I visited a radio-control brand that sells to competition pilots. They want us to build, under their name, a standard-size brushless servo that moves the swashplate of a model helicopter. Pilots feel slop and slowness at once, so this is a premium product. Precision comes before cost, but it still has to suit series production of 20,000 a year.

What they need:
- At 6 V: 1.24 N m at stall, 0.41 N m held for as long as the flight lasts, and 60° in 0.13 s.
- ±60° in flight and at least ±80° during set-up. It must never turn past 110° either way.
- No more than 0.5° of lost motion at the output arm.
- An arm included, taking pushrods 7 to 9 mm from the axis, in any of four directions.
- At most 65 g with arm and lead.
- A jammed linkage must not burn it out.
- Rain, wet grass, oil and constant vibration. No sealing class is asked for.
- Worn gears can be replaced with hand tools.

What it must fit:
- A frame opening of 41 × 20.5 mm, with four 4.4 mm fixing holes on 48.5 × 10 mm. There is 30 mm free below the frame's face and 22 mm above it.
- The brand's other arms: a 25-tooth spline, 5.9 mm across, with an M3 screw.
- A receiver giving 4.8 to 6 V, through a 300 mm lead with the usual keyed three-pole plug of 2.54 mm pitch.

Our shop makes small plastic mouldings and fine gears. Two limits to keep in mind: the finest hob is module 0.3, and the centres of moulded holes scatter by about ±0.08 mm.

# The design

**What the pushrod asks**

1. *Loads.* With a pushrod at 7.5 mm, stall is 1.24 N m / 7.5 mm = 165 N and the lasting load is 0.41 / 7.5 mm = 55 N. These act above the case, so they bend the output shaft as well as turning it.

**Torque and speed from a 17 mm motor**

2. *Motor.* The body is 20 mm wide to enter the opening. Walls of 1.25 mm leave 17.5 mm, so the motor is 17 mm across and 17 long. Wound for 16,800 rpm at 6 V, it would need the whole 0.13 s at steady speed and leave nothing for running up. So it has a tenth fewer turns, for 18,600 rpm and 3.0 mN m per ampere. At stall it would draw 2.96 A, but the controller stops it at 2.7 A, which gives 8.1 mN m (14.8 W).

3. *Four gear stages.* Speed and torque both call for about 218:1. Three equal stages would be 6:1 each. Even at module 0.3, a 60-tooth wheel on a 10-tooth pinion is over 18 mm across, too wide for the room. Four stages fit:

| Mesh | Teeth | Module | Centres, mm | Wheel face, mm |
|---|---|---|---|---|
| Motor to first | 10:48 | 0.3 | 8.7 | 1.0 |
| First to second | 11:49 | 0.3 | 9.0 | 1.3 |
| Second to third | 10:35 | 0.4 | 9.0 | 2.0 |
| Third to output | 11:32 | 0.5 | 10.75 | 3.8 |

   Torque is 8.1 mN m × 218 × 0.72 efficiency = 1.27 N m. The last pinion has eleven teeth because ten would bring the centres to 10.5 mm. The third wheel (radius 7.24) would then touch the output shaft's bearing shoulder (radius 3.3).

**Stacking the train over the motor**

4. *Two pins.* The wheels are 14.5 to 16.6 mm across, so no axis can stand far off the case's centre line, and all are put on it. The first and third gears turn separately on a middle pin. The second turns on a far pin, 0.3 mm off the motor's axis. That pin cannot stand in the deck, where the motor pinion turns, so a moulded bridge carries it over the pinion. The second wheel is a cup that drops over the bridge. Gears that overlap without meshing stand 0.45 mm apart and float 0.15 mm.

5. *Steel teeth.* The output mesh carries 1.24 N m / 8 mm = 155 N. On a 3.8 mm face of module 0.5, with a form factor near 0.3, that bends the teeth at about 270 MPa. Plastic would break and brass would have no margin. The output gear, third wheel and three pinions are case-hardened 16MnCr5. The first and second wheels are 42CrMo4 bar, bought quenched and tempered. The motor pinion carries only 5 N and is brass.

6. *Pressed pairs.* The three hardened pinions have their teeth ground down to a stub, whose lands grip the wheel with 0.025 mm of interference. Estimated grip is 65, 205 and 915 N mm, against 35, 140 and 460 at stall.

**Output shaft and position sensor on one axis**

7. *Direct sensing.* A potentiometer beside the output would need its own gears, and their backlash would enter the reading. It sits under the output gear instead. An acetal coupler with spring jaws turns its shaft and can shift sideways, so horn loads stay off the sensor.

8. *Bearings.* Both are 6 × 10 × 3 mm. The lower one lies inside the gear, on a hollow post round the sensor's shaft, which saves its height in the stack. Bearing centres are 9.1 mm apart and the horn's disc is 8 mm above the upper one. With the pull in the disc's plane, the lasting load there is 55 × 17.1 / 9.1 = 103 N, about half the static rating. At stall it is 310 N, about one and a half times the rating. About a quarter of the tooth load also falls on this bearing, and a ball link standing on the disc adds more. A 12 mm bearing would leave only 0.6 mm of wall in the output boss. Ball marks after hard stalls therefore stay an open point: the boss must be widened for a bearing rated above the stall load, or the brand asked whether it allows them.

**Slop against a plastic case**

9. *Case material.* A milled aluminium middle would hold the gear centres much closer. Its walls and deck are about 4.2 cm³, so it would add 5 to 6 g and use up the mass margin, and 20,000 cases a year would need milling all over. I choose three shells of glass-filled nylon (PA6-GF30) and pay in backlash, machined seats and picked gears. The output mesh has 0.04 mm, which closes if the centres come 0.055 mm short. The mesh before it has 0.03 mm and closes at 0.04 mm. As moulded, the centres scatter by ±0.08 mm and some servos would run tight. So the seats of motor, pins, bushes, bearings and shaft ring are machined after moulding, an extra operation, to ±0.02 mm.

10. *Joint under the lugs.* The lugs belong to the top case, while the lower bearing stands on the middle case. Side load therefore crosses the joint between them. Lips on the middle case fit with 0.03 mm of total play between the top case's corner posts and long walls, so the screws need not locate the shells. Moulding scatter can use up that play, so the lips must be sized from measured shells.

**Ends of travel, horn and water**

11. *Stops.* The controller allows ±90°. At ±96° a dog on the output gear meets lugs in the top case, at an estimated 30 MPa under stall torque.

12. *Horn.* A 21 mm nylon disc has four rows of three holes, 7.5 and 8.3 mm from the axis.

13. *Electronics.* One board lies under the motor, soldered to its eight pins. It chops current at 2.7 A. After 3 s of stall, or at 80 °C by the motor's pins, the limit falls to 0.9 A. That gives 0.423 N m, only 3% above the lasting load and on an assumed efficiency, so the lower limit has to be set from measured torque.

14. *Seals.* Each case joint has a 0.7 mm cord in a 0.55 mm groove. There is a ring under each case screw, and a rubber grommet grips the lead. The shaft ring is squeezed by only a tenth, because the shaft turns in it.

**Making**

- Shells, horn, coupler: injection moulded. The middle case is cored from below, and its long screw holes from both ends. The seats in the top and middle cases are moulded with 0.15 mm of stock and then machined.
- Output gear: metal injection moulded from MIM-8620 powder, then tapped, hardened, ground and plated. The fine spline comes out of the mould, and a hob would cut through the dog.
- Other gears: turned and hobbed. The hardened ones are ground at their press seats.
- Bushes: turned brass. Pins: ground stainless steel.
- Grommet: compression moulded. Label and board pad: die cut. Board: four layers, with parts on both sides.
- Bought: motor, potentiometer, bearings, rings, screws, lead with plug.

**Assembly**

1. Press pinions into wheels and hone the bores. Press the motor pinion on, with an anvil behind the shaft. Push the coupler into the output gear.
2. Fit two bushes, the shaft ring, the upper bearing and the label to the top case.
3. Screw the potentiometer into the middle case at mid travel.
4. Turn the case deck up. Press in the deck bush and far pin, slide the first gear under the bridge, and slide the middle pin through it. Press on the lower bearing.
5. Set the case over the motor and fit its two screws.
6. Lower in the second, output and third gears, and grease them. Fit the joint ring, top case, horn and horn screw.
7. Turn it over. Seat the grommet with its lead, and solder the board. The sensor's wires have a loop for service.
8. Close the cover with its ring and foam pad, and fit four screws with their rings, at 0.06 N m.

For new gears, take off the horn and the four case screws. The top case then slides off the shaft and pins, and the third, output and second gears lift out. The first gear stays caught under the bridge until pliers draw its pin out of the deck bush. It then rolls out sideways past the motor pinion.

**Check against the brief**

- Stall torque: not shown. The calculated 1.27 N m is 2% over the 1.24 and rests on the assumed efficiency. Windings some 25 °C warmer would also no longer draw 2.7 A at 6 V. To be measured warm; if it falls short, the motor must change.
- Lasting 0.41 N m: bearings and teeth carry it, with 103 N from the pushrod on the upper bearing, about half its static rating, and about 90 MPa in the output teeth; motor heating to be tested.
- Speed: 0.125 s from rest by calculation, but not yet shown. 18,600 / 218 = 85 rpm, or 60° in 0.117 s. Rotor and first gear have an inertia of about 0.22 g cm², so at 8.1 mN m running up costs 0.005 s and braking 0.003 s. Drag in the greased gears is left out and may take no more than 4% of the speed; to be tested, and if it takes more, the motor wound faster and its current limit raised to keep the torque.
- Travel: met, ±90° commanded and stopped at ±96°. Impact on the stops is to be tested.
- Lost motion: **missed**. The teeth alone give 0.29 + 0.08 + 0.03 + 0.01 = 0.41° at drawn centres. With play in bearings and pins, of which the middle pin's sliding fit in the deck gives about 0.04°, I estimate about 0.7°. Reaching 0.5° leaves the teeth about 0.2°. Even with thicker teeth, seats machined to ±0.02 mm let the two slow meshes open to 0.03 mm, or 0.3°. So the second and third gears must also be picked by tooth thickness for each case, and their spares sold by size. The sizes have to be worked out from measured cases. Whether damp nylon keeps such centres, and whether 0.5° is then reached, is to be tested.
- Pushrods: met, 7.5 and 8.3 mm, in four directions.
- Mass: 58 to 60 g by estimate, against 65 g; open until weighed.
- Jammed linkage: current limits provided; to be tested.
- Rain, oil and vibration: to be tested. The horn and motor screws have locking patches.
- Frame: met once in place. The body is 20 × 40 mm, with 27 mm below the frame's face and 19 mm above it to the horn screw's head. Fitting is to be tested: the rubber grommet stands out 3.3 mm, so the servo goes in tilted, cable end first, and an opening 1 mm longer than the body leaves hardly any room to tilt. At the 12° or so that this takes, the body spans all 41 mm. Unless rubber and lead fold enough, the rubber must be cut back to stand out less than 1 mm and the end wall recessed for the 1.3 mm lead.
- Fixing holes, spline, supply, lead and plug: met as drawn and specified, with 4.4 mm holes on 48.5 × 10 mm, 25 teeth 5.9 mm across, M3, 4.8 to 6 V, 300 mm and three keyed poles at 2.54 mm.
- Gear replacement: met. The second, third and output gears need only a screwdriver. The first gear has to lie under the bridge, and a pressed pin would need a puller, so its pin slides in the deck bush and draws out with pliers. The motor pinion is pressed on and would need a press, so it is sold fitted to a spare motor and board, with six wires to solder by hand.
- Side load across the upper joint at stall: to be tested.
- Gear bores: the 0.01 mm fits of the two slower gears depend on honing after hardening and pressing, a step still to be proved.
- Volume of 20,000 a year: moulding and hobbing suit it; cycle times for machining seats and picking gears have to be worked out. Unit cost: not costed.

**Open points**

The model that follows still has a single tooth thickness for each gear.

- Release waits for: the sizes from which the second and third gears are picked, the size of the lips, the choice of upper bearing, and the tests named above.

design.py (build123d, millimetres) builds the pieces and their assembly, and ends with product, the parts list, where each made piece names the folder of its shop programs. Its other words: bodies: what moves as one, the first standing still; joins: how the copies of a body hold; joints: a tree, each at 0 in the pose drawn; flexible: thin and springy; stops: copies that meet at the end of a range; couples: gears, screws, belts and cables; cables: drawn only; order: each copy with the way it comes from, and how far; show: about six seconds of the product at work; stands: false if it is held, hung or bolted down; mounted: what a wall, door or bench holds; yearly: how many are made in a year; spec: the ratings, loads, sizes and flows of such a product; drives: what moves each axis; tools: tool points with their payload; tolerances: datums, sizes and fits that matter, by piece. Part 1 of 2:

FILE: design.py
"""Standard-size brushless swashplate servo with a four-stage metal gear train and a disc horn.

x runs across the case, y from the motor end to the output end, z up from the base.
The three shells share one datum, the middle of the base.
"""
import math
from collections import namedtuple

from build123d import *


# Case
CASE_W, CASE_L, CASE_H = 20, 40, 36.8
CORNER_R, EDGE_R = 1.3, 0.7
WALL, DRAFT = 1.25, 0.5
LEAN = math.tan(math.radians(DRAFT))
LOWER_SEAM, UPPER_SEAM = 2.5, 23
ROOM_W, ROOM_L = CASE_W - 2 * WALL, CASE_L - 2 * WALL
SHELL_PLAY, LOCATING_PLAY = 0.1, 0.03
SPIGOT_W, SPIGOT_L, SPIGOT_R = ROOM_W - SHELL_PLAY, ROOM_L - SHELL_PLAY, 1
SPIGOT_T, LEAD_IN = 0.8, 0.3
JOINT_CORD, GROOVE_W, GROOVE_H = 0.7, 0.85, 0.55  # ring and its groove in each case joint
SCREW_X, SCREW_Y = 7.35, 17.35
SCREW_SPOTS = [(sx * SCREW_X, sy * SCREW_Y) for sy in (-1, 1) for sx in (-1, 1)]
TAPPING_D, TAPPING_HEAD_D, TAPPING_HEAD_H = 1.7, 3.2, 1.4  # leaves a boss 2 d across beside the output gear
SCREW_FLANGE_D, SCREW_FLANGE_T, CASE_THREAD_L, TAPPING_PITCH = 4, 0.4, 8, 0.64  # washer-head case screws
PILOT_D, PILOT_TOPS, CLEAR_D, CASE_SCREW_L = 1.35, (31, 32.5), 1.9, 28
POST_R, INSIDE_R, GEAR_ROOM = 2, 0.4, 0.35  # corner posts, inside fillets and room round the output gear

# Top case
ROOF_Z, SHOULDER_Z = 36.3, 32
CREASE_Y, CREASE_R = -2, 15
BEVEL_Y, BEVEL_R = 16, 1.5
PLATFORM_W, PLATFORM_DRAFT, PLATFORM_CORNER = 17.6, 5, 0.8
PLATFORM_BACK_Y, PLATFORM_TOP_Y, PLATFORM_FRONT_Y, PLATFORM_FRONT_Z = -1.5, -2.5, -13.2, 35.8
STEP_ANGLE = 50
PAD_D = 6
LABEL_W, LABEL_L, LABEL_T, LABEL_R, LABEL_GAP = 15.4, 9.4, 0.2, 0.5, 0.2
LABEL_SLOPE = math.degrees(math.atan2(CASE_H - PLATFORM_FRONT_Z, PLATFORM_TOP_Y - PLATFORM_FRONT_Y))
LABEL_PLANE = Plane(Location((0, (PLATFORM_TOP_Y + PLATFORM_FRONT_Y) / 2, (CASE_H + PLATFORM_FRONT_Z) / 2), (LABEL_SLOPE, 0, 0)))
BOSS_BASE_D, BOSS_TOP_D, BOSS_Z = 14, 11, 39.1
LUG_W, LUG_SPAN, LUG_Z, LUG_T, LUG_R = 18, 54, 27, 2.3, 1
MOUNT_X, MOUNT_Y, MOUNT_D, MOUNT_SLOT = 10, 48.5, 4.4, 2.8  # standard servo mounting pattern
RIB_W, RIB_H, RIB_SPAN, RIB_R = 1.6, 1.2, 50, 0.5
LUG_STEP_L, LUG_STEP_H = 1, 0.9

# Middle case
RIM_Z, WELL_DEPTH, DECK_T = UPPER_SEAM + GROOVE_H, 0.5, 2
DECK_Z = RIM_Z - WELL_DEPTH
UNDER_DECK = DECK_Z - DECK_T
LOCATOR_T, LOCATOR_TOP, LOCATOR_L, LOCATOR_Y = 1.2, RIM_Z + 1, 4, 12.5
END_LOCATOR_L, END_LOCATOR_TOPS = 2 * (SCREW_X - POST_R) - LOCATING_PLAY, (LOCATOR_TOP, RIM_Z + 2.5)
BRIDGE_D, BRIDGE_FRONT, BRIDGE_UNDER, BRIDGE_Z = 7.6, 1.1, DECK_Z + 2.1, DECK_Z + 3.2
BRIDGE_BOSS_D = 4.4
RIB_T, BRACE_T = 1, 1.4
CRADLE_H, CRADLE_ANGLE = 8, 70
LEDGE_X, LEDGE_YS = 6.9, (1, 11)
KEY_RIB_X, KEY_RIB_H = 3.2, 1
POCKET_H, POT_SEAT_D, POT_SEAT_H, POT_WEB_W, POT_WEB_L = 3, 7.4, 0.9, 2.6, 3

# Bottom cover
FLOOR_T, FOOT_R = 1.2, 0.3
END_CHAMFER, END_CHAMFER_W = 1, 11
HEAD_SEAT_D, HEAD_SEAT_Z, HEAD_BOSS_R, HEAD_BOSS_Z = SCREW_FLANGE_D + 0.2, 1.5, 3.1, 2.4
SCREW_CORD, SCREW_RING_SEAT_D, SCREW_RING_SEAT_H = 0.5, 2.85, 0.4
COVER_TOP, COVER_RIM_Z = LOWER_SEAM + GROOVE_H, 3.6
TONGUE_W, TONGUE_Z = 9, 5
CORE_PIN_L = (RIM_Z - COVER_TOP) / 2  # each screw hole is cored from both ends

# Gears, 20 degree involute
SHIFT, BACKLASH, PRESSURE_ANGLE, ROOT_ROUND = 0.4, 0.01, 20, 0.5
FAST_BACKLASH = 0.03  # the two fast meshes run freer; little of their play reaches the horn
THIRD_BACKLASH, OUTPUT_BACKLASH = 0.02, 0.03  # the two slow wheels leave room for the scatter of the machined centres
Gear = namedtuple("Gear", "module teeth shift backlash", defaults=[BACKLASH])
MOTOR_PINION, FIRST_WHEEL = Gear(0.3, 10, SHIFT), Gear(0.3, 48, -SHIFT, FAST_BACKLASH)
FIRST_PINION, SECOND_WHEEL = Gear(0.3, 11, SHIFT), Gear(0.3, 49, -SHIFT, FAST_BACKLASH)
SECOND_PINION, THIRD_WHEEL = Gear(0.4, 10, SHIFT), Gear(0.4, 35, -SHIFT, THIRD_BACKLASH)
THIRD_PINION, OUTPUT_WHEEL = Gear(0.5, 11, SHIFT), Gear(0.5, 32, -SHIFT, OUTPUT_BACKLASH)


def centres(pinion, wheel):
    return pinion.module * (pinion.teeth + wheel.teeth) / 2


def tip_d(gear):
    return gear.module * (gear.teeth + 2 + 2 * gear.shift)


OUTPUT_Y = 10
MIDDLE_Y = OUTPUT_Y - centres(THIRD_PINION, OUTPUT_WHEEL)
FAR_Y = MIDDLE_Y - centres(SECOND_PINION, THIRD_WHEEL)
MOTOR_Y = MIDDLE_Y - centres(MOTOR_PINION, FIRST_WHEEL)

# Pins and bushes: the far pin is pressed into the middle case; the middle pin slides in both its bushes, so that pliers can draw it
PIN_BORE, PIN_PLAY, PIN_GRIP, PIN_CHAMFER, RUNNING_PLAY = 2, 0.01, 0.02, 0.2, 0.03
PIN_D = PIN_BORE - PIN_PLAY
MIDDLE_PIN_L, FAR_PIN_L = 13.3, 9
BEARING_FIT, SHAFT_PRESS, METAL_PRESS, PLASTIC_PRESS = 0.01, 0.02, 0.025, 0.04
END_PLAY, GEAR_PLAY, BREAK = 0.05, 0.15, 0.1
BUSH_SEAT_D, BUSH_L, BUSH_FLANGE_D, BUSH_FLANGE_T, BUSH_BOSS_D = 4, 1.4, 5, 0.3, 6.2
BUSH_SEAT_H = BUSH_L + END_PLAY

# Compound gears: each pinion's teeth are ground down to a stub, whose lands grip in its wheel like a knurl
FACE_GAP = 0.45  # between gears that overlap without meshing: three times their end float
FIRST_SEAT_D, FIRST_STUB_L, FIRST_WHEEL_B = 3.5, 1.1, 1
SECOND_SEAT_D, SECOND_STUB_L, SECOND_WHEEL_B = 4.2, 2.3, 1.3
THIRD_SEAT_D, THIRD_STUB_L, THIRD_WHEEL_B, OUTPUT_B = 5.5, 2.25, 2, 3.8
FIRST_BORE = PIN_BORE + RUNNING_PLAY  # the fastest gear runs freer
FIRST_PINION_B, THIRD_PINION_B = SECOND_WHEEL_B + 2 * FACE_GAP, OUTPUT_B + FACE_GAP
SECOND_PINION_B = FACE_GAP + THIRD_STUB_L
SEAT_CHAMFER = 0.2
FIRST_Z = DECK_Z + BUSH_FLANGE_T
FIRST_WHEEL_Z = FIRST_Z + FIRST_STUB_L - FIRST_WHEEL_B
SECOND_WHEEL_Z = FIRST_Z + FIRST_STUB_L + FACE_GAP
THIRD_Z = FIRST_Z + FIRST_STUB_L + FIRST_PINION_B
THIRD_WHEEL_Z = THIRD_Z + THIRD_PINION_B
THIRD_TOP = THIRD_WHEEL_Z + THIRD_STUB_L
CUP_D, CUP_H, CUP_BORE, CUP_WEB, CUP_CHAMFER = 10, THIRD_WHEEL_Z - FACE_GAP - SECOND_WHEEL_Z, 8.2, 2, 0.5
CUP_DEPTH = CUP_H - CUP_WEB
BRIDGE_TOP = SECOND_WHEEL_Z + CUP_H - SECOND_STUB_L
TOP_BUSH_Z = THIRD_TOP + GEAR_PLAY + BUSH_FLANGE_T
MIDDLE_PIN_Z = DECK_Z - BUSH_SEAT_H  # it rests on the floor of the bush's seat
FAR_PIN_Z = TOP_BUSH_Z + BUSH_L - END_PLAY - FAR_PIN_L

# Two bearings MR106ZZ, the lower one on a post of the deck
BEARING_BORE, BEARING_D, BEARING_W = 6, 10, 3
RING_T, SHIELD_SINK, RELIEF = 0.5, 0.15, 0.2
UPPER_BEARING_Z, LOWER_BEARING_Z = 34, SECOND_WHEEL_Z
BEARING_BOSS_D, POST_SHOULDER_D, POST_FOOT_D, POST_FLAT = 12.4, 6.9, 9.4, 3.15
JOURNAL_D, LOWER_SEAT_D = BEARING_BORE - BEARING_FIT, BEARING_D + BEARING_FIT
SHAFT_CORD, SHAFT_RING_SEAT_D, SHAFT_RING_SEAT_H, SHAFT_HOLE_D = 1, 7.78, 1.3, 6.3  # the ring is squeezed by a tenth, as the shaft turns
SEAT_BAND = 0.02  # plus or minus, on the machined seats of bearings and bushes
CENTRE_ZONE = 0.04  # position of the middle case's seats; the top case's are machined in one clamping, which holds theirs

# Output gear, heights from its lower face
SKIRT_D, SKIRT_H, HUB_D = 12, THIRD_Z - LOWER_BEARING_Z, 6.6
SPLINE_TEETH, SPLINE_D, SPLINE_ROOT_D, SPLINE_LAND, SPLINE_L = 25, 5.9, 5.3, 0.16, 4  # 25-tooth servo spline
SPLINE_TOP, RAMP_L = 42.5, 0.9
OUTPUT_H = SPLINE_TOP - LOWER_BEARING_Z
OUTPUT_FACE = SKIRT_H + OUTPUT_B
SHOULDER_H = UPPER_BEARING_Z - GEAR_PLAY - LOWER_BEARING_Z  # end float between the two shells
TAP_D, TAP_DRILL, TAP_DEPTH, TAP_DRILL_DEPTH = 3, 2.5, 7.8, 8.8
CORE_OUT_D, CORE_OUT_END_D, CORE_OUT_H = 3.4, 3, 2.4

# End stops: a dog on the output gear meets a lug in the top case, beyond the controller's travel
TRAVEL, STOP_ANGLE = 90, 96
DOG_W, DOG_R, DOG_H, DOG_CHAMFER = 3.2, 8.2, 3, 1.7
STOP_LUG_X, STOP_LUG_Y, STOP_LUG_Z = 4.4, 3, THIRD_WHEEL_Z
STOP_CORE_W, STOP_CORE_L, STOP_CORE_Y = 2, 2, 5.1

# Coupler: a frame that floats across its socket, while the potentiometer's shaft floats along its slot
COUPLER_L, COUPLER_W, COUPLER_H, COUPLER_R, COUPLER_FLOAT = 7.6, 3.5, 1.6, 0.3, 0.25
JAW_L, JAW_GRIP, END_GRIP = 6, 0.2, 0.12
CRUSH_R, CRUSH_X, CRUSH_H = 0.15, 1.3, COUPLER_H - RELIEF - LEAD_IN  # two crush ribs on each end, in line with the jaws
COUPLER_Z = LOWER_BEARING_Z + BEARING_W + RELIEF

# Disc horn
HORN_D, HORN_T, HORN_EDGE = 21, 2, 0.15
HORN_HUB_D, HORN_HUB_H, SPLINE_GRIP = 8.6, 3, 0.03
HORN_RING_D, HORN_RING_H, HORN_RECESS_D, HORN_WEB, HORN_BORE = 8.4, 0.6, 6.4, 1.1, 3.2
HORN_HOLE_D, HORN_ROW, HORN_PITCH = 1.5, 7.5, 3.5
INDEX_W, INDEX_DEPTH, INDEX_END = 0.4, 0.2, 6.2
HORN_SCREW_L, HORN_SCREW_HEAD_D, HORN_SCREW_HEAD_H = 8, 5.6, 2.4

# Motor
MOTOR_D, MOTOR_L, MOTOR_PILOT_D, MOTOR_PILOT_H = 17, 17, 5, 1.2
MOTOR_SHAFT_D, MOTOR_PINION_B, MOTOR_PINION_Z = 1.5, 1.5, DECK_Z + 0.3
MOTOR_PINION_BORE = MOTOR_SHAFT_D - SHAFT_PRESS
MAGNET_D, MOTOR_END_T, AIR_GAP = 7, 2.5, 0.25
MOTOR_SCREW_D, MOTOR_SCREW_L, MOTOR_SCREW_X, MOTOR_SCREW_CLEAR, MOTOR_TAP_DEPTH = 1.6, 4, 5.5, 1.8, 2.8
MOTOR_SCREW_HEAD_D, MOTOR_SCREW_HEAD_H = 3.2, 1.3
PHASE_PIN_D, HALL_PIN_D, MOTOR_PIN_L = 0.8, 0.5, 1.8
PHASE_PITCH, PHASE_ROW, HALL_PITCH, HALL_ROW = 4.6, 5, 1.5, -6
PHASE_PINS = [(k * PHASE_PITCH, PHASE_ROW) for k in (-1, 0, 1)]
HALL_PINS = [(k * HALL_PITCH, HALL_ROW) for k in range(-2, 3)]

# Potentiometer
POT_W, POT_H, POT_R, POT_PILOT_D, POT_PILOT_H = 10, 5.5, 1, 5, 0.8
POT_SHAFT_D, POT_FLATS, POT_FLAT_L, POT_SHAFT_HOLE = 3, 2, 2.6, 3.2
POT_EAR_Y, POT_EAR_W, POT_EAR_T, POT_SCREW_L, TIP_ROOM = -7.3, 4, 1.6, 6, 0.6
POT_TAG_Y, POT_TAG_PITCH, POT_TAG_W, POT_TAG_T, POT_TAG_L = 3, 2.5, 1, 0.3, 2
POT_FACE_Z = UNDER_DECK - POT_SEAT_H
POT_Z = POT_FACE_Z - POT_H

# Board
BOARD_W, BOARD_L, BOARD_T, BOARD_R = 15.4, 35.4, 0.8, 0.5
BOARD_NOTCH_X, BOARD_NOTCH_Y = 5, 15
MOTOR_GAP = 0.4
BOARD_Z = UNDER_DECK - MOTOR_L - MOTOR_GAP - BOARD_T
BOARD_TOP = BOARD_Z + BOARD_T
PHASE_HOLE, HALL_HOLE, LEAD_HOLE, POT_WIRE_HOLE = 1, 0.7, 0.9, 0.6
LEAD_PAD_Y, LEAD_PAD_PITCH, POT_PAD_Y = 13.2, 2, 11
FOAM_W, FOAM_L, FOAM_T, FOAM_R, FOAM_Y = 10, 4, 2.5, 0.5, 7.6

# Lead, grommet and plug
WIRE_D, POT_WIRE_D, LEAD_Z = 1.3, 0.7, 6.4
NOTCH_W, NOTCH_TOP, NOTCH_R = 6, 8.2, 1
NECK_SQUEEZE, LEAD_GRIP, LEAD_WEB, LOOP_R = 0.25, 0.15, 0.6, 2.2
GROMMET_LAP, GROMMET_FLANGE_T, GROMMET_NOSE_L, GROMMET_NOSE_W, GROMMET_NOSE_H = 0.7, 0.8, 2.5, 6, 3.4
ANCHOR_LAP, HOOK_T, HOOK_Z = 1.5, 1, BOARD_TOP + RELIEF
HOOK_Y = SPIGOT_L / 2 - SPIGOT_T - HOOK_T
COIL_X, COIL_Y, COIL_R, COIL_TURNS, COIL_PITCH = -16, 28.5, 7.3, 5, 1.35
PLUG_W, PLUG_L, PLUG_T, PLUG_PITCH, PLUG_KEY = 7.8, 14, 2.6, 2.54, 1  # three-pole receiver plug, 2.54 pitch
PLUG_X, PLUG_Y = -20, 16

ON_BASE = (Align.CENTER, Align.CENTER, Align.MIN)
HANGING = (Align.CENTER, Align.CENTER, Align.MAX)


def level(z):
    return Plane.XY.offset(z)


def polar(radius, angle):
    return Vector(radius * math.cos(angle), radius * math.sin(angle))


def round_edges(builder, d):
    return builder.edges().filter_by(GeomType.CIRCLE).filter_by(lambda e: e.is_closed and math.isclose(e.radius, d / 2))


def teeth_outline(gear):
    """Spur teeth with round roots, one of them on +x."""
    # each involute flank is drawn as one arc through three of its points
    m, z, shift, backlash = gear
    pressure = math.radians(PRESSURE_ANGLE)
    pitch_r, tip_r = m * z / 2, tip_d(gear) / 2
    base_r, root_r = pitch_r * math.cos(pressure), tip_r - 2.25 * m
    flank_r = max(base_r, root_r + ROOT_ROUND * m)
    thickness = m * (math.pi / 2 + 2 * shift * math.tan(pressure)) - backlash

    def half(r):
        roll = math.acos(base_r / r)
        return thickness / (2 * pitch_r) + math.tan(pressure) - pressure - math.tan(roll) + roll

    edges, step = [], 2 * math.pi / z
    for middle in (k * step for k in range(z)):
        for side in (-1, 1):
            edges.append(Edge.make_three_point_arc(*(polar(r, middle + side * half(r)) for r in (flank_r, 0.6 * flank_r + 0.4 * tip_r, tip_r))))
        edges.append(Edge.make_three_point_arc(*(polar(tip_r, middle + k * half(tip_r)) for k in (-1, 0, 1))))
        edges.append(Edge.make_three_point_arc(polar(flank_r, middle + half(flank_r)), polar(root_r, middle + step / 2), polar(flank_r, middle + step - half(flank_r))))
    return Face(Wire(edges))


def spline_outline(grip=0):
    """The shaft's 25 serrations; with a grip, the horn's socket, which is a push fit on them."""
    step, tip, root = 2 * math.pi / SPLINE_TEETH, SPLINE_LAND / SPLINE_D, SPLINE_LAND / SPLINE_ROOT_D
    corners = ((SPLINE_D, -tip), (SPLINE_D, tip), (SPLINE_ROOT_D, step / 2 - root), (SPLINE_ROOT_D, step / 2 + root))
    return Face(Wire.make_polygon([polar((d - grip) / 2, k * step + a) for k in range(SPLINE_TEETH) for d, a in corners]))


def groove_outline(z):
    """The outer wall of a joint ring's groove."""
    with BuildSketch(level(z)) as groove:
        RectangleRounded(SPIGOT_W + 2 * GROOVE_W, SPIGOT_L + 2 * GROOVE_W, SPIGOT_R + GROOVE_W)
    return groove.sketch


def shell_room(bottom, top, play):
    """The inside of a shell between its four corner posts, drafted from its mouth."""
    with BuildPart() as room:
        with BuildSketch(level(bottom)):
            Rectangle(SPIGOT_W + play, SPIGOT_L + play)
        extrude(amount=top - bottom, taper=DRAFT)
        with BuildSketch(level(top)):
            with GridLocations(ROOM_W, ROOM_L, 2, 2):
                r = POST_R + (top - bottom) * LEAN
                RectangleRounded(ROOM_W - 2 * (SCREW_X - r), ROOM_L - 2 * (SCREW_Y - r), r)
        extrude(amount=bottom - top, taper=DRAFT, mode=Mode.SUBTRACT)
        fillet(room.edges().filter_by(lambda e: e.length > (top - bottom) and abs((e % 0).Z) > 0.9 and max(abs(e.center().X) - SCREW_X, abs(e.center().Y) - SCREW_Y) > 1), INSIDE_R + BREAK)
    return room.part


def roof_profile(inset):
    """The top case from the side: sloping shoulders, flat roof and bevelled output end."""
    end, low = CASE_L / 2, UPPER_SEAM
    slope, bevel = math.atan2(ROOF_Z - SHOULDER_Z, CREASE_Y + end), math.atan2(ROOF_Z - SHOULDER_Z, end - BEVEL_Y)
    with BuildSketch(Plane.YZ) as profile:
        Polygon((-end, low), (end, low), (end, SHOULDER_Z - inset / math.cos(bevel)), (BEVEL_Y - inset * math.tan(bevel / 2), ROOF_Z - inset),
                (CREASE_Y + inset * math.tan(slope / 2), ROOF_Z - inset), (-end, SHOULDER_Z - inset / math.cos(slope)), align=None)
        fillet(profile.vertices().group_by(Axis.Y)[-1].sort_by(Axis.X)[0], CREASE_R - inset)
        if not inset:
            fillet(profile.vertices().group_by(Axis.Y)[-1].sort_by(Axis.X)[-1], BEVEL_R)
    return profile.sketch


def platform(inset):
    """The label platform with its steep step; with an inset, the room under it."""
    foot, top = SHOULDER_Z - 2 * inset, PLATFORM_FRONT_Z - inset
    front = PLATFORM_FRONT_Y + inset / 3
    toe = front - (top - foot) / math.tan(math.radians(STEP_ANGLE))
    with BuildPart() as block:
        with BuildSketch(Plane.YZ):
            Polygon((toe, foot), (PLATFORM_BACK_Y, foot), (PLATFORM_BACK_Y, CASE_H - inset), (PLATFORM_TOP_Y, CASE_H - inset), (front, top), align=None)
        extrude(amount=CASE_W / 2, both=True)
        with BuildSketch(level(foot)):
            Rectangle(PLATFORM_W - 2 * inset, CASE_L)
        extrude(amount=CASE_H - foot, taper=PLATFORM_DRAFT, mode=Mode.INTERSECT)
        if not inset:
            chamfer(block.faces().sort_by(Axis.Y)[0].edges().filter_by(Axis.X, reverse=True), PLATFORM_CORNER)
    return block.part


def top_case_skin():
    with BuildPart() as skin:
        with BuildSketch(level(LUG_Z)) as waist:
            RectangleRounded(CASE_W, CASE_L, CORNER_R)
        extrude(amount=CASE_H - LUG_Z, taper=DRAFT)
        extrude(roof_profile(0), amount=CASE_W, both=True, mode=Mode.INTERSECT)
        walls = skin.faces().filter_by(lambda f: abs(f.normal_at().Z) < 0.1)
        fillet(walls.edges().filter_by(lambda e: e.bounding_box().min.Z > LUG_Z + LUG_T), EDGE_R)
        extrude(waist.sketch, amount=UPPER_SEAM - LUG_Z, taper=DRAFT)
        add(platform(0))
        # half-round pad over the middle pin
        with Locations((0, PLATFORM_BACK_Y, CASE_H)):
            Cylinder(PAD_D / 2, WALL, arc_size=180, align=(Align.CENTER, Align.MIN, Align.MAX))
        # output boss
        with Locations((0, OUTPUT_Y, ROOF_Z)):
            Cone(BOSS_BASE_D / 2, BOSS_TOP_D / 2, BOSS_Z - ROOF_Z, align=ON_BASE)
            Cylinder(BOSS_BASE_D / 2, 2 * WALL, align=HANGING)
        fillet(skin.edges().sort_by(Axis.Z)[-1], RIB_R)
        # lugs with their open-sided holes and centre ribs
        with BuildSketch(level(LUG_Z)):
            RectangleRounded(LUG_W, LUG_SPAN, LUG_R)
            with GridLocations(MOUNT_X, MOUNT_Y, 2, 2):
                Circle(MOUNT_D / 2, mode=Mode.SUBTRACT)
            with GridLocations(MOUNT_X, LUG_SPAN, 2, 2):
                Rectangle(MOUNT_SLOT, MOUNT_D, mode=Mode.SUBTRACT)
        extrude(amount=LUG_T)
        # step along the root of each lug
        with BuildPart() as step:
            with BuildSketch(level(LUG_Z + LUG_T)):
                Rectangle(LUG_W, CASE_L + 2 * LUG_STEP_L)
            extrude(amount=LUG_STEP_H)
            fillet(step.edges().filter_by(Axis.X).group_by(Axis.Z)[-1], LEAD_IN)
        with BuildPart() as rib:
            with BuildSketch(level(LUG_Z + LUG_T)):
                SlotOverall(RIB_SPAN, RIB_W, rotation=90)
            extrude(amount=RIB_H, taper=PLATFORM_DRAFT)
            fillet(rib.edges().group_by(Axis.Z)[-1], RIB_R)
        with BuildSketch(LABEL_PLANE):
            RectangleRounded(LABEL_W + 2 * LABEL_GAP, LABEL_L + 2 * LABEL_GAP, LABEL_R + LABEL_GAP)
        extrude(amount=-LABEL_T, mode=Mode.SUBTRACT)
    return skin.part


def stop_lugs():
    """The two stop lugs at their roots; the dog's flank lies flat on each face."""
    overrun = math.radians(STOP_ANGLE - 90)
    flank = DOG_W / 2 - (ROOF_Z - LOWER_BEARING_Z - OUTPUT_FACE) * LEAN
    face = [(x, OUTPUT_Y - flank / math.cos(overrun) - x * math.tan(overrun)) for x in (CASE_W / 2, STOP_LUG_X)]
    with BuildSketch(level(ROOF_Z)) as lugs:
        Polygon((STOP_LUG_X, STOP_LUG_Y), (CASE_W / 2, STOP_LUG_Y), *face, align=None)
        mirror(about=Plane.YZ)
        with Locations((0, MIDDLE_Y)):
            Circle(tip_d(THIRD_WHEEL) / 2 + GEAR_ROOM, mode=Mode.SUBTRACT)
        with Locations((0, OUTPUT_Y)):
            Circle(BEARING_D / 2 + LEAD_IN, mode=Mode.SUBTRACT)
        with Locations((0, STOP_CORE_Y)), GridLocations(ROOM_W, 1, 2, 1):
            RectangleRounded(2 * STOP_CORE_W, STOP_CORE_L, INSIDE_R, mode=Mode.SUBTRACT)
    return lugs.sketch


def make_top_case():
    seat_top = UPPER_BEARING_Z + BEARING_W
    with BuildPart() as room:
        extrude(roof_profile(WALL), amount=CASE_W, both=True)
        add(platform(WALL + LABEL_T))
        with BuildPart(mode=Mode.INTERSECT):
            add(shell_room(RIM_Z, ROOF_Z, LOCATING_PLAY))
            with BuildSketch(level(RIM_Z)):
                with Locations((0, OUTPUT_Y)):
                    Circle(tip_d(OUTPUT_WHEEL) / 2 + GEAR_ROOM)
            extrude(amount=ROOF_Z - RIM_Z, taper=DRAFT)
        # bosses for the bearing and the two bushes
        with Locations((0, OUTPUT_Y, UPPER_BEARING_Z)):
            Cylinder(BEARING_BOSS_D / 2, CASE_H - UPPER_BEARING_Z, align=ON_BASE, mode=Mode.SUBTRACT)
        with Locations((0, MIDDLE_Y, TOP_BUSH_Z), (0, FAR_Y, TOP_BUSH_Z)):
            Cylinder(BUSH_BOSS_D / 2, CASE_H - TOP_BUSH_Z, align=ON_BASE, mode=Mode.SUBTRACT)
        with BuildSketch(level(TOP_BUSH_Z)):
            with Locations((0, OUTPUT_Y - BEARING_D / 2 - RIB_T)):
                Rectangle(RIB_T, CASE_L, align=(Align.CENTER, Align.MAX))
        extrude(amount=CASE_H - TOP_BUSH_Z, mode=Mode.SUBTRACT)
        # cored stop lugs, from the side walls to the bearing boss
        for outline in stop_lugs().faces():
            extrude(outline, amount=ROOF_Z - STOP_LUG_Z, dir=(0, 0, -1), taper=DRAFT, mode=Mode.SUBTRACT)
    with BuildPart() as case:
        add(top_case_skin())
        add(room.part, mode=Mode.SUBTRACT)
        extrude(groove_outline(UPPER_SEAM), amount=GROOVE_H, mode=Mode.SUBTRACT)
        # bearing seat, lead-in and seat of the shaft ring, and shaft hole
        seat_r = (BEARING_D - PLASTIC_PRESS) / 2
        with BuildSketch(Plane.XZ.offset(-OUTPUT_Y)):
            Polygon((0, UPPER_BEARING_Z), (seat_r + LEAD_IN, UPPER_BEARING_Z), (seat_r, UPPER_BEARING_Z + LEAD_IN), (seat_r, seat_top),
                    (seat_r - RING_T, seat_top), (SHAFT_RING_SEAT_D / 2, seat_top + LEAD_IN),
                    (SHAFT_RING_SEAT_D / 2, seat_top + SHAFT_RING_SEAT_H), (SHAFT_HOLE_D / 2, seat_top + SHAFT_RING_SEAT_H),
                    (SHAFT_HOLE_D / 2, BOSS_Z), (0, BOSS_Z), align=None)
        revolve(axis=Axis((0, OUTPUT_Y, 0), (0, 0, 1)), mode=Mode.SUBTRACT)
        with Locations((0, MIDDLE_Y, TOP_BUSH_Z), (0, FAR_Y, TOP_BUSH_Z)):
            Cylinder(BUSH_SEAT_D / 2, BUSH_SEAT_H, align=ON_BASE, mode=Mode.SUBTRACT)
            Cone(BUSH_SEAT_D / 2 + RELIEF, BUSH_SEAT_D / 2, RELIEF, align=ON_BASE, mode=Mode.SUBTRACT)
        # pilot holes of the case screws, cored up to the roof
        for side, top in zip((-1, 1), PILOT_TOPS):
            with BuildSketch(level(RIM_Z)):
                with Locations((0, side * SCREW_Y)), GridLocations(2 * SCREW_X, 1, 2, 1):
                    Circle((PILOT_D + BREAK) / 2)
            extrude(amount=top - RIM_Z, taper=DRAFT, mode=Mode.SUBTRACT)
    return case.part


def middle_case_skin():
    """Walls, deck and all that stands on the deck."""
    with BuildPart() as skin:
        with BuildSketch(level(LOWER_SEAM)):
            RectangleRounded(CASE_W, CASE_L, CORNER_R)
        extrude(amount=UPPER_SEAM - LOWER_SEAM, taper=DRAFT)
        with BuildSketch(level(UPPER_SEAM)):
            RectangleRounded(SPIGOT_W, SPIGOT_L, SPIGOT_R)
        extrude(amount=GROOVE_H)
        # the gears lie in a shallow well between the corner posts
        with BuildSketch(level(RIM_Z)):
            Rectangle(SPIGOT_W - 2 * SPIGOT_T, SPIGOT_L - 2 * (LOCATOR_T + INSIDE_R))
            with GridLocations(ROOM_W, ROOM_L, 2, 2):
                RectangleRounded(ROOM_W - 2 * (SCREW_X - POST_R), ROOM_L - 2 * (SCREW_Y - POST_R), POST_R, mode=Mode.SUBTRACT)
        extrude(amount=-WELL_DEPTH, mode=Mode.SUBTRACT)
        # side lips that locate the top case
        with BuildSketch(level(DECK_Z)):
            with GridLocations(SPIGOT_W - LOCATOR_T, 2 * LOCATOR_Y, 2, 2):
                Rectangle(LOCATOR_T, LOCATOR_L)
        extrude(amount=LOCATOR_TOP - DECK_Z)
        chamfer(skin.edges().group_by(Axis.Z)[-1].filter_by(lambda e: abs(e.center().X) > SPIGOT_W / 2 - BREAK), LEAD_IN)
        # the end lips fit between the top case's corner posts and pass the side load of the output into them
        for side, top in zip((-1, 1), END_LOCATOR_TOPS):
            with BuildPart() as lip:
                with BuildSketch(level(RIM_Z)):
                    with Locations((0, side * (SPIGOT_L - LOCATOR_T) / 2)):
                        Rectangle(END_LOCATOR_L, LOCATOR_T)
                extrude(amount=top - RIM_Z, taper=DRAFT)
                fillet(lip.edges().filter_by(Plane.XY, reverse=True).group_by(lambda e: abs(e.center().Y))[-1], INSIDE_R + BREAK)
                chamfer(lip.edges().group_by(Axis.Z)[-1].sort_by(lambda e: abs(e.center().Y))[1:], LEAD_IN)
        # bridge over the motor pinion, open toward the first wheel
        with BuildSketch(level(DECK_Z)):
            with Locations((0, FAR_Y)):
                Circle(BRIDGE_D / 2)
            with Locations((0, MOTOR_Y)):
                with Locations((0, BRIDGE_FRONT)):
                    Rectangle(BRIDGE_D, BRIDGE_D, align=(Align.CENTER, Align.MIN), mode=Mode.SUBTRACT)
                Circle(MOTOR_PILOT_D / 2)
        extrude(amount=BRIDGE_Z - DECK_Z)
        with Locations((0, FAR_Y, BRIDGE_Z)):
            Cylinder(BRIDGE_BOSS_D / 2, BRIDGE_TOP - BRIDGE_Z, align=ON_BASE)
        # post of the lower bearing: its foot is flared, flat beside the first wheel, and braced to both sides and the end
        with BuildSketch(level(DECK_Z)):
            with Locations((0, OUTPUT_Y)):
                Rectangle(SPIGOT_W - LOCATOR_T, BRACE_T)
                Rectangle(BRACE_T, (SPIGOT_L - LOCATOR_T) / 2 - OUTPUT_Y, align=(Align.CENTER, Align.MIN))
        extrude(amount=LOCATOR_TOP - DECK_Z)
        journal_r, post_top = (BEARING_BORE + PLASTIC_PRESS) / 2, LOWER_BEARING_Z + BEARING_W
        with BuildPart():
            with BuildSketch(Plane.XZ.offset(-OUTPUT_Y)) as post:
                Polygon((0, DECK_Z), (POST_FOOT_D / 2, DECK_Z), (POST_SHOULDER_D / 2, LOWER_BEARING_Z), (journal_r, LOWER_BEARING_Z),
                        (journal_r, post_top - LEAD_IN), (journal_r - LEAD_IN, post_top), (0, post_top), align=None)
                fillet(post.vertices().filter_by(lambda v: math.isclose(v.X, journal_r)).sort_by(Axis.Y)[0], BREAK)
            revolve(axis=Axis((0, OUTPUT_Y, 0), (0, 0, 1)))
            split(bisect_by=Plane.XZ.offset(POST_FLAT - OUTPUT_Y), keep=Keep.BOTTOM)
        with Locations((0, MIDDLE_Y, DECK_Z)):
            Cylinder(BUSH_SEAT_D / 2, BUSH_SEAT_H, align=HANGING, mode=Mode.SUBTRACT)
            Cone(BUSH_SEAT_D / 2, BUSH_SEAT_D / 2 + BREAK, RELIEF, align=HANGING, mode=Mode.SUBTRACT)
        with Locations((0, FAR_Y, BRIDGE_TOP)):
            socket_r = (PIN_D - PIN_GRIP) / 2
            Cylinder(socket_r, BRIDGE_TOP - FAR_PIN_Z, align=HANGING, mode=Mode.SUBTRACT)
            Cone(socket_r, socket_r + BREAK, RELIEF, align=HANGING, mode=Mode.SUBTRACT)
        # upper halves of the screw holes
        with Locations((0, 0, RIM_Z)), Locations(*SCREW_SPOTS):
            Cone(CLEAR_D / 2, CLEAR_D / 2 + CORE_PIN_L * LEAN, CORE_PIN_L, align=HANGING, mode=Mode.SUBTRACT)
    return skin.part


def make_middle_case():
    with BuildPart() as room:
        add(shell_room(COVER_TOP, UNDER_DECK, SHELL_PLAY))
        fillet(room.edges().group_by(Axis.Z)[-1], INSIDE_R)
        with BuildSketch(level(COVER_TOP)):
            with Locations((0, MOTOR_Y)):
                Circle(SPIGOT_W / 2)
        extrude(amount=UNDER_DECK - COVER_TOP, taper=DRAFT)
        # cradle beside the motor, ledges that the board is pressed against, pocket and screw boss of the potentiometer
        with BuildSketch(level(UNDER_DECK)):
            with BuildLine():
                arc = CenterArc((0, MOTOR_Y), (MOTOR_D + SHELL_PLAY + WALL) / 2, 90 - CRADLE_ANGLE / 2, CRADLE_ANGLE)
            SlotArc(arc, WALL)
        extrude(amount=-CRADLE_H, taper=DRAFT, mode=Mode.SUBTRACT)
        with BuildSketch(level(UNDER_DECK)):
            with Locations(*((0, y) for y in LEDGE_YS)), GridLocations(ROOM_W, 1, 2, 1):
                RectangleRounded(ROOM_W - 2 * LEDGE_X, RIB_T + BREAK, LEAD_IN)
        extrude(amount=BOARD_TOP - UNDER_DECK, taper=DRAFT, mode=Mode.SUBTRACT)
        with BuildSketch(level(UNDER_DECK)):
            with Locations((0, OUTPUT_Y)):
                RectangleRounded(POT_W + LOCATING_PLAY + 2 * RIB_T, POT_W + LOCATING_PLAY + 2 * RIB_T, POT_R + RIB_T)
                RectangleRounded(POT_W + LOCATING_PLAY, POT_W + LOCATING_PLAY, POT_R, mode=Mode.SUBTRACT)
        extrude(amount=-POCKET_H, mode=Mode.SUBTRACT)
        with Locations((0, OUTPUT_Y, UNDER_DECK)):
            Cylinder(POT_SEAT_D / 2, POT_SEAT_H, align=HANGING, mode=Mode.SUBTRACT)
        with BuildSketch(level(UNDER_DECK)):
            with Locations((0, OUTPUT_Y + POT_EAR_Y)):
                Circle((POT_EAR_W + RELIEF) / 2)
                Rectangle(POT_WEB_W, POT_WEB_L, align=(Align.CENTER, Align.MAX))
        extrude(amount=POT_Z + POT_EAR_T - UNDER_DECK, taper=DRAFT, mode=Mode.SUBTRACT)
        # two ribs at the motor end, which the cover's tongue meets if it is the wrong way round
        with BuildSketch(level(UNDER_DECK)):
            with Locations((0, -ROOM_L / 2)), GridLocations(2 * KEY_RIB_X, 1, 2, 1):
                RectangleRounded(RIB_T + BREAK, 2 * KEY_RIB_H, LEAD_IN)
        extrude(amount=COVER_RIM_Z + RELIEF - UNDER_DECK, taper=DRAFT, mode=Mode.SUBTRACT)
    with BuildPart() as case:
        add(middle_case_skin())
        add(room.part, mode=Mode.SUBTRACT)
        extrude(groove_outline(LOWER_SEAM), amount=GROOVE_H, mode=Mode.SUBTRACT)
        # seat of the motor's pilot, which runs up under the bridge, and its screw holes
        with Locations((0, MOTOR_Y, UNDER_DECK)):
            Cylinder(MOTOR_PILOT_D / 2, BRIDGE_UNDER - UNDER_DECK, align=ON_BASE, mode=Mode.SUBTRACT)
            Cone(MOTOR_PILOT_D / 2 + LEAD_IN, MOTOR_PILOT_D / 2, LEAD_IN, align=ON_BASE, mode=Mode.SUBTRACT)
            with GridLocations(2 * MOTOR_SCREW_X, 1, 2, 1):
                Cylinder(MOTOR_SCREW_CLEAR / 2, DECK_T, align=ON_BASE, mode=Mode.SUBTRACT)
        # holes for the potentiometer's pilot, shaft and screw
        with Locations((0, OUTPUT_Y, POT_FACE_Z)):
            Cylinder(POT_PILOT_D / 2, POT_SEAT_H, align=ON_BASE, mode=Mode.SUBTRACT)
            Cone(POT_PILOT_D / 2 + RELIEF, POT_PILOT_D / 2, RELIEF, align=ON_BASE, mode=Mode.SUBTRACT)
            Cone(POT_SHAFT_HOLE / 2 + BREAK, POT_SHAFT_HOLE / 2, COUPLER_Z - POT_FACE_Z, align=ON_BASE, mode=Mode.SUBTRACT)
        with BuildSketch(level(POT_Z + POT_EAR_T)):
            with Locations((0, OUTPUT_Y + POT_EAR_Y)):
                Circle((PILOT_D + BREAK) / 2)
        extrude(amount=POT_SCREW_L - POT_EAR_T + TIP_ROOM, taper=DRAFT, mode=Mode.SUBTRACT)
        # lower halves of the screw holes
        with Locations((0, 0, COVER_TOP)), Locations(*SCREW_SPOTS):
            Cone(CLEAR_D / 2 + CORE_PIN_L * LEAN, CLEAR_D / 2, CORE_PIN_L, align=ON_BASE, mode=Mode.SUBTRACT)
        # notch for the grommet
        with BuildSketch(Plane.XZ.offset(-CASE_L / 2)) as notch:
            Trapezoid(NOTCH_W + RELIEF, NOTCH_TOP, 90 - 2 * DRAFT, align=(Align.CENTER, Align.MIN))
            fillet(notch.vertices().group_by(Axis.Y)[-1], NOTCH_R)
        extrude(amount=2 * WALL, mode=Mode.SUBTRACT)
    return case.part


def bottom_cover_skin():
    with BuildPart() as skin:
        with BuildSketch(level(LOWER_SEAM)):
            RectangleRounded(CASE_W, CASE_L, CORNER_R)
        extrude(amount=-LOWER_SEAM, taper=2 * DRAFT)
        fillet(skin.edges().group_by(Axis.Z)[0], FOOT_R)
        chamfer(skin.edges().group_by(Axis.Z)[-1], BREAK)
        # bevel along each end, between the screw bosses
        with BuildSketch(Plane.YZ):
            with GridLocations(CASE_L, 1, 2, 1):
                RegularPolygon(END_CHAMFER, 4)
        extrude(amount=END_CHAMFER_W / 2, both=True, mode=Mode.SUBTRACT)
        # seats of the screws' flanges and their rings
        with Locations(*SCREW_SPOTS):
            Cylinder(HEAD_SEAT_D / 2, HEAD_SEAT_Z, align=ON_BASE, mode=Mode.SUBTRACT)
            Cylinder(SCREW_RING_SEAT_D / 2, HEAD_SEAT_Z + SCREW_RING_SEAT_H, align=ON_BASE, mode=Mode.SUBTRACT)
    return skin.part


def make_bottom_cover():
    with BuildPart() as cover:
        add(bottom_cover_skin())
        # rim that enters the middle case, cut back under its corner posts
        with BuildSketch(level(LOWER_SEAM)):
            RectangleRounded(SPIGOT_W, SPIGOT_L, SPIGOT_R)
        extrude(amount=COVER_RIM_Z - LOWER_SEAM)
        chamfer(cover.edges().group_by(Axis.Z)[-1], LEAD_IN)
        with Locations((0, 0, COVER_TOP)), GridLocations(CASE_W, CASE_L, 2, 2):
            Box(CASE_W - 2 * BOARD_NOTCH_X, CASE_L - 2 * BOARD_NOTCH_Y, COVER_RIM_Z, align=ON_BASE, mode=Mode.SUBTRACT)
        # tray, with a screw boss in each corner that steps back under the board
        with BuildSketch(level(COVER_RIM_Z)):
            Rectangle(SPIGOT_W - 2 * SPIGOT_T, SPIGOT_L - 2 * SPIGOT_T)
        extrude(amount=COVER_TOP - COVER_RIM_Z, mode=Mode.SUBTRACT)
        for top, bottom, boss_r in ((COVER_TOP, HEAD_BOSS_Z, POST_R), (HEAD_BOSS_Z, FLOOR_T, HEAD_BOSS_R)):
            with BuildSketch(level(top)):
                Rectangle(SPIGOT_W - 2 * SPIGOT_T, SPIGOT_L - 2 * SPIGOT_T)
                with Locations(*SCREW_SPOTS):
                    Circle(boss_r, mode=Mode.SUBTRACT)
            extrude(amount=bottom - top, mode=Mode.SUBTRACT)
        fillet(cover.edges().filter_by_position(Axis.Z, FLOOR_T, FLOOR_T + BREAK).filter_by(Plane.XY), INSIDE_R)
        with Locations(*SCREW_SPOTS):
            Cylinder(CLEAR_D / 2, COVER_TOP, align=ON_BASE, mode=Mode.SUBTRACT)
        # tongue at the cable end, which anchors the grommet and keys the cover
        with Locations((0, (SPIGOT_L - SPIGOT_T) / 2, COVER_TOP)):
            Box(TONGUE_W, SPIGOT_T, TONGUE_Z - COVER_TOP, align=ON_BASE)
        chamfer(cover.edges().group_by(Axis.Z)[-1].filter_by(Axis.X), RELIEF)
    return cover.part


def make_label():
    with BuildPart() as label:
        with BuildSketch():
            RectangleRounded(LABEL_W, LABEL_L, LABEL_R)
        extrude(amount=LABEL_T)
    return label.part


def make_horn():
    """Its origin is where it bears on the end of the spline."""
    rim, ring, recess, hub, ring_z = HORN_D / 2, HORN_RING_D / 2, HORN_RECESS_D / 2, HORN_HUB_D / 2, HORN_T + HORN_RING_H
    with BuildPart() as horn:
        with BuildSketch(Plane.XZ) as section:
            Polygon((0, -HORN_HUB_H), (hub - 2 * LEAN * HORN_HUB_H, -HORN_HUB_H), (hub, 0), (rim, 0), (rim - 2 * LEAN * HORN_T, HORN_T),
                    (ring, HORN_T), (ring, ring_z), (recess, ring_z), (recess, HORN_WEB), (0, HORN_WEB), align=None)
            fillet(section.vertices().filter_by(lambda v: math.isclose(v.X, hub)), EDGE_R)
            chamfer([*section.vertices().group_by(Axis.Y)[-1], section.vertices().sort_by(Axis.X)[-2]], HORN_EDGE)
        revolve(axis=Axis.Z)
        with BuildSketch(level(HORN_T)):
            with PolarLocations((ring + INDEX_END) / 2 + BREAK, 4):
                Rectangle(INDEX_END - ring, INDEX_W)
        extrude(amount=-INDEX_DEPTH, mode=Mode.SUBTRACT)
        with BuildSketch(level(HORN_T)):
            with PolarLocations(HORN_ROW, 4), GridLocations(1, HORN_PITCH, 1, 3):
                Circle(HORN_HOLE_D / 2)
            Circle(HORN_BORE / 2)
        extrude(amount=-HORN_T, mode=Mode.SUBTRACT)
        # 25-tooth socket in the hub
        extrude(spline_outline(SPLINE_GRIP), amount=HORN_HUB_H, dir=(0, 0, -1), mode=Mode.SUBTRACT)
        with Locations((0, 0, -HORN_HUB_H)):
            Cone(SPLINE_D / 2 + BREAK, SPLINE_ROOT_D / 2 - BREAK, LEAD_IN + 2 * BREAK, align=ON_BASE, mode=Mode.SUBTRACT)
    return horn.part


def output_spline():
    """The splined end of the output shaft. Its grooves run out in a ramp, which leads the shaft ring onto the journal."""
    with BuildPart() as spline:
        extrude(spline_outline(), amount=SPLINE_L, dir=(0, 0, 1))
        with BuildSketch(Plane.XZ):
            with Locations((SPLINE_D / 2, SPLINE_L)):
                RegularPolygon(LEAD_IN + BREAK, 4)
        revolve(axis=Axis.Z, mode=Mode.SUBTRACT)
        Cone(JOURNAL_D / 2, SPLINE_ROOT_D / 2 - END_PLAY, RAMP_L, align=ON_BASE)
    return spline.part


def make_output_gear():
    """Gear, stop dog, journal and spline in one."""
    # it is metal injection moulded for the sake of the fine spline
    seat_r = LOWER_SEAT_D / 2
    with BuildPart() as gear:
        # the dog stands on teeth that never mesh, filled in, and is bevelled under the roof
        with BuildSketch(level(OUTPUT_FACE)):
            Rectangle(DOG_W, 2 * DOG_R, align=(Align.CENTER, Align.MIN))
        extrude(amount=DOG_H, taper=DRAFT)
        with Locations((0, DOG_R, SKIRT_H)):
            Box(DOG_W, 2 * DOG_R, OUTPUT_B, align=ON_BASE)
        with BuildSketch(Plane.XZ) as envelope:
            Rectangle(DOG_R, OUTPUT_FACE + DOG_H, align=Align.MIN)
            chamfer(envelope.vertices().group_by(Axis.X)[-1].sort_by(Axis.Y)[-1], DOG_CHAMFER)
        revolve(axis=Axis.Z, mode=Mode.INTERSECT)
        with BuildSketch(level(SKIRT_H)):
            add(teeth_outline(OUTPUT_WHEEL))
        extrude(amount=OUTPUT_B, dir=(0, 0, 1))
        Cylinder(SKIRT_D / 2, SKIRT_H, align=ON_BASE)
        with BuildSketch(level(OUTPUT_FACE)):
            Circle(HUB_D / 2)
        extrude(amount=SHOULDER_H - OUTPUT_FACE, taper=DRAFT)
        with Locations((0, 0, SHOULDER_H)):
            Cylinder(JOURNAL_D / 2, OUTPUT_H - SPLINE_L - SHOULDER_H, align=ON_BASE)
        with Locations((0, 0, OUTPUT_H - SPLINE_L)):
            add(output_spline())
        # seat of the lower bearing, socket of the coupler and cored hub
        with BuildSketch(Plane.XZ):
            Polygon((0, 0), (seat_r + LEAD_IN, 0), (seat_r, LEAD_IN), (seat_r, BEARING_W), (seat_r - RING_T, BEARING_W),
                    (seat_r - RING_T, BEARING_W + RELIEF), (0, BEARING_W + RELIEF), align=None)
        revolve(axis=Axis.Z, mode=Mode.SUBTRACT)
        with BuildSketch(level(BEARING_W + RELIEF)):
            RectangleRounded(COUPLER_W + 2 * COUPLER_FLOAT, COUPLER_L + 2 * CRUSH_R - END_GRIP, COUPLER_R)
        extrude(amount=COUPLER_H, mode=Mode.SUBTRACT)
        with Locations((0, 0, BEARING_W + RELIEF + COUPLER_H)):
            Cone(CORE_OUT_D / 2, CORE_OUT_END_D / 2, CORE_OUT_H, align=ON_BASE, mode=Mode.SUBTRACT)
        with Locations((0, 0, OUTPUT_H)):
            CounterBoreHole(TAP_DRILL / 2, TAP_D / 2, TAP_DEPTH, TAP_DRILL_DEPTH)
    return gear.part


def stub_pinion(gear, stub_d, stub_l, width, bore=PIN_BORE):
    """A pinion whose teeth are ground down to a stub at the lower end."""
    stub_r = stub_d / 2
    with BuildPart() as pinion:
        extrude(teeth_outline(gear), amount=stub_l + width, dir=(0, 0, 1))
        with BuildSketch(Plane.XZ):
            Polygon((stub_r - BREAK, 0), (tip_d(gear), 0), (tip_d(gear), stub_l), (stub_r, stub_l), (stub_r, BREAK), align=None)
        revolve(axis=Axis.Z, mode=Mode.SUBTRACT)
        Hole(bore / 2)
        chamfer(round_edges(pinion, bore), BREAK)
    return pinion.part


def flat_wheel(gear, width, bore, edge=SEAT_CHAMFER):
    with BuildPart() as wheel:
        extrude(teeth_outline(gear), amount=width, dir=(0, 0, 1))
        Hole(bore / 2)
        chamfer(round_edges(wheel, bore).sort_by(Axis.Z)[-1], edge)
    return wheel.part


def make_motor_pinion():
    """The teeth are chamfered at the end that slides into the first wheel."""
    with BuildPart() as pinion:
        add(flat_wheel(MOTOR_PINION, MOTOR_PINION_B, MOTOR_PINION_BORE, BREAK))
        with BuildSketch(Plane.XZ):
            with Locations((tip_d(MOTOR_PINION) / 2 + BREAK, 0)):
                RegularPolygon(LEAD_IN + BREAK, 4)
        revolve(axis=Axis.Z, mode=Mode.SUBTRACT)
    return pinion.part


def make_first_wheel():
    return flat_wheel(FIRST_WHEEL, FIRST_WHEEL_B, FIRST_SEAT_D)


def make_first_pinion():
    return stub_pinion(FIRST_PINION, FIRST_SEAT_D + METAL_PRESS, FIRST_STUB_L, FIRST_PINION_B, FIRST_BORE)


def make_second_wheel():
    """A cup that stands over the bridge and lifts its pinion to the third wheel."""
    with BuildPart() as wheel:
        extrude(teeth_outline(SECOND_WHEEL), amount=SECOND_WHEEL_B, dir=(0, 0, 1))
        Cylinder(CUP_D / 2, CUP_H, align=ON_BASE)
        chamfer(wheel.edges().sort_by(Axis.Z)[-1], CUP_CHAMFER)
        Cylinder(CUP_BORE / 2, CUP_DEPTH, align=ON_BASE, mode=Mode.SUBTRACT)
        Hole(SECOND_SEAT_D / 2)
        chamfer(round_edges(wheel, SECOND_SEAT_D).sort_by(Axis.Z)[-1], SEAT_CHAMFER)
    return wheel.part


def make_second_pinion():
    return stub_pinion(SECOND_PINION, SECOND_SEAT_D + METAL_PRESS, SECOND_STUB_L, SECOND_PINION_B)

def make_third_wheel():
    return flat_wheel(THIRD_WHEEL, THIRD_WHEEL_B, THIRD_SEAT_D)


def make_third_pinion():
    return stub_pinion(THIRD_PINION, THIRD_SEAT_D + METAL_PRESS, THIRD_STUB_L, THIRD_PINION_B)


def gear_pin(length):
    with BuildPart() as pin:
        Cylinder(PIN_D / 2, length, align=ON_BASE)
        chamfer(pin.edges().filter_by(GeomType.CIRCLE), PIN_CHAMFER)
    return pin.part


def make_middle_pin():
    return gear_pin(MIDDLE_PIN_L)


def make_far_pin():
    return gear_pin(FAR_PIN_L)


def make_bush():
    """Its origin is under the flange."""
    # the seat carries a straight knurl and is drawn plain
    with BuildPart() as bush:
        Cylinder((BUSH_SEAT_D + PLASTIC_PRESS) / 2, BUSH_L, align=HANGING)
        chamfer(bush.edges().sort_by(Axis.Z)[0], RELIEF)
        Cylinder(BUSH_FLANGE_D / 2, BUSH_FLANGE_T, align=ON_BASE)
        Hole(PIN_BORE / 2)
        chamfer(round_edges(bush, PIN_BORE), BREAK)
    return bush.part


def coupler_skin():
    with BuildPart() as skin:
        with BuildSketch():
            RectangleRounded(COUPLER_W, COUPLER_L, COUPLER_R)
        extrude(amount=COUPLER_H)
        chamfer(skin.edges().group_by(Axis.Z)[-1], RELIEF)
        # crush ribs with tapered tips take up the play between the ends and the socket
        with GridLocations(2 * CRUSH_X, COUPLER_L, 2, 2):
            Cylinder(CRUSH_R, CRUSH_H, align=ON_BASE)
            with Locations((0, 0, CRUSH_H)):
                Cone(CRUSH_R, END_PLAY, LEAD_IN, align=ON_BASE)
    return skin.part


def make_coupler():
    """The long sides are spring jaws: they take up the play on the shaft's flats, and let it slide at about 4 N."""
    with BuildPart() as coupler:
        add(coupler_skin())
        with BuildSketch():
            RectangleRounded(POT_FLATS - JAW_GRIP, JAW_L, INSIDE_R)
        extrude(amount=COUPLER_H, mode=Mode.SUBTRACT)
        chamfer(coupler.faces().sort_by(Axis.Z)[0].inner_wires()[0].edges(), LEAD_IN)
    return coupler.part


def lead_slot(y):
    """Three lobes that seal round the flat lead and take its pull."""
    with BuildSketch(Plane.XZ.offset(-y)) as slot:
        with GridLocations(WIRE_D, 1, 3, 1):
            Circle((WIRE_D - LEAD_GRIP) / 2)
        Rectangle(2 * WIRE_D, LEAD_WEB)
    return slot.sketch


def make_grommet():
    """Its origin is on the lead's axis, in the outer face of the end wall."""
    top, seam, ledge, tongue, hook = (z - LEAD_Z for z in (NOTCH_TOP, LOWER_SEAM, COVER_TOP, TONGUE_Z, HOOK_Z))
    lip, inside = CASE_L / 2 - SPIGOT_L / 2 - GROOVE_W, HOOK_Y - CASE_L / 2
    with BuildPart() as grommet:
        # from the inside out: hook behind the cover's tongue, flange over it, neck over the joint ring, neck on the cover, flange
        for y, length, lap, bottom in ((inside, HOOK_T, ANCHOR_LAP, hook), (inside + HOOK_T, -WALL - inside - HOOK_T, ANCHOR_LAP, tongue),
                                       (-WALL, WALL - lip, NECK_SQUEEZE, ledge), (-lip, lip, NECK_SQUEEZE, seam), (0, GROMMET_FLANGE_T, GROMMET_LAP, seam)):
            with BuildSketch(Plane.XZ.offset(-y)) as section:
                with Locations((0, bottom)):
                    Rectangle(NOTCH_W + 2 * lap, top + lap - bottom, align=(Align.CENTER, Align.MIN))
                fillet(section.vertices().group_by(Axis.Y)[-1], NOTCH_R + lap)
            extrude(amount=-length)
        with BuildSketch(Plane.XZ.offset(-GROMMET_FLANGE_T)):
            SlotOverall(GROMMET_NOSE_W, GROMMET_NOSE_H)
        extrude(amount=-GROMMET_NOSE_L, taper=PLATFORM_DRAFT)
        extrude(lead_slot(0), amount=GROMMET_NOSE_W, both=True, mode=Mode.SUBTRACT)
    return grommet.part


def make_board():
    with BuildPart() as board:
        with BuildSketch() as plan:
            Rectangle(BOARD_W, BOARD_L)
            with GridLocations(BOARD_W, BOARD_L, 2, 2):
                Rectangle(BOARD_W - 2 * BOARD_NOTCH_X, BOARD_L - 2 * BOARD_NOTCH_Y, mode=Mode.SUBTRACT)
            fillet(plan.vertices(), BOARD_R)
            for spots, d in ((PHASE_PINS, PHASE_HOLE), (HALL_PINS, HALL_HOLE)):
                with Locations((0, MOTOR_Y)), Locations(*spots):
                    Circle(d / 2, mode=Mode.SUBTRACT)
            for y, pitch, d in ((LEAD_PAD_Y, LEAD_PAD_PITCH, LEAD_HOLE), (POT_PAD_Y, POT_TAG_PITCH, POT_WIRE_HOLE)):
                with Locations((0, y)), GridLocations(pitch, 1, 3, 1):
                    Circle(d / 2, mode=Mode.SUBTRACT)
        extrude(amount=BOARD_T)
    return board.part


def make_board_pad():
    with BuildPart() as pad:
        with BuildSketch():
            RectangleRounded(FOAM_W, FOAM_L, FOAM_R)
        extrude(amount=FOAM_T)
    return pad.part


def make_motor_stator():
    """Can, coils and Hall sensors; its origin is in the mounting face."""
    with BuildPart() as stator:
        Cylinder(MOTOR_D / 2, MOTOR_L, align=HANGING)
        chamfer(stator.edges().filter_by(GeomType.CIRCLE), LEAD_IN)
        Cylinder((MOTOR_PILOT_D - LOCATING_PLAY) / 2, MOTOR_PILOT_H, align=ON_BASE)
        with Locations((0, 0, -MOTOR_END_T)):
            Cylinder(MAGNET_D / 2 + AIR_GAP, MOTOR_L - 2 * MOTOR_END_T, align=HANGING, mode=Mode.SUBTRACT)
        # open at the back, where an anvil bears the shaft while the pinion is pressed on
        Hole((MOTOR_SHAFT_D + RUNNING_PLAY) / 2)
        with GridLocations(2 * MOTOR_SCREW_X, 1, 2, 1):
            Hole(MOTOR_SCREW_D / 2, MOTOR_TAP_DEPTH)
        for spots, d in ((PHASE_PINS, PHASE_PIN_D), (HALL_PINS, HALL_PIN_D)):
            with Locations((0, 0, -MOTOR_L)), Locations(*spots):
                Cylinder(d / 2, MOTOR_PIN_L, align=HANGING)
    return stator.part


def make_motor_rotor():
    with BuildPart() as rotor:
        with Locations((0, 0, -MOTOR_L)):
            Cylinder(MOTOR_SHAFT_D / 2, MOTOR_L + MOTOR_PINION_Z + MOTOR_PINION_B - UNDER_DECK, align=ON_BASE)
        with Locations((0, 0, -MOTOR_END_T - END_PLAY)):
            Cylinder(MAGNET_D / 2, MOTOR_L - 2 * (MOTOR_END_T + END_PLAY), align=HANGING)
    return rotor.part
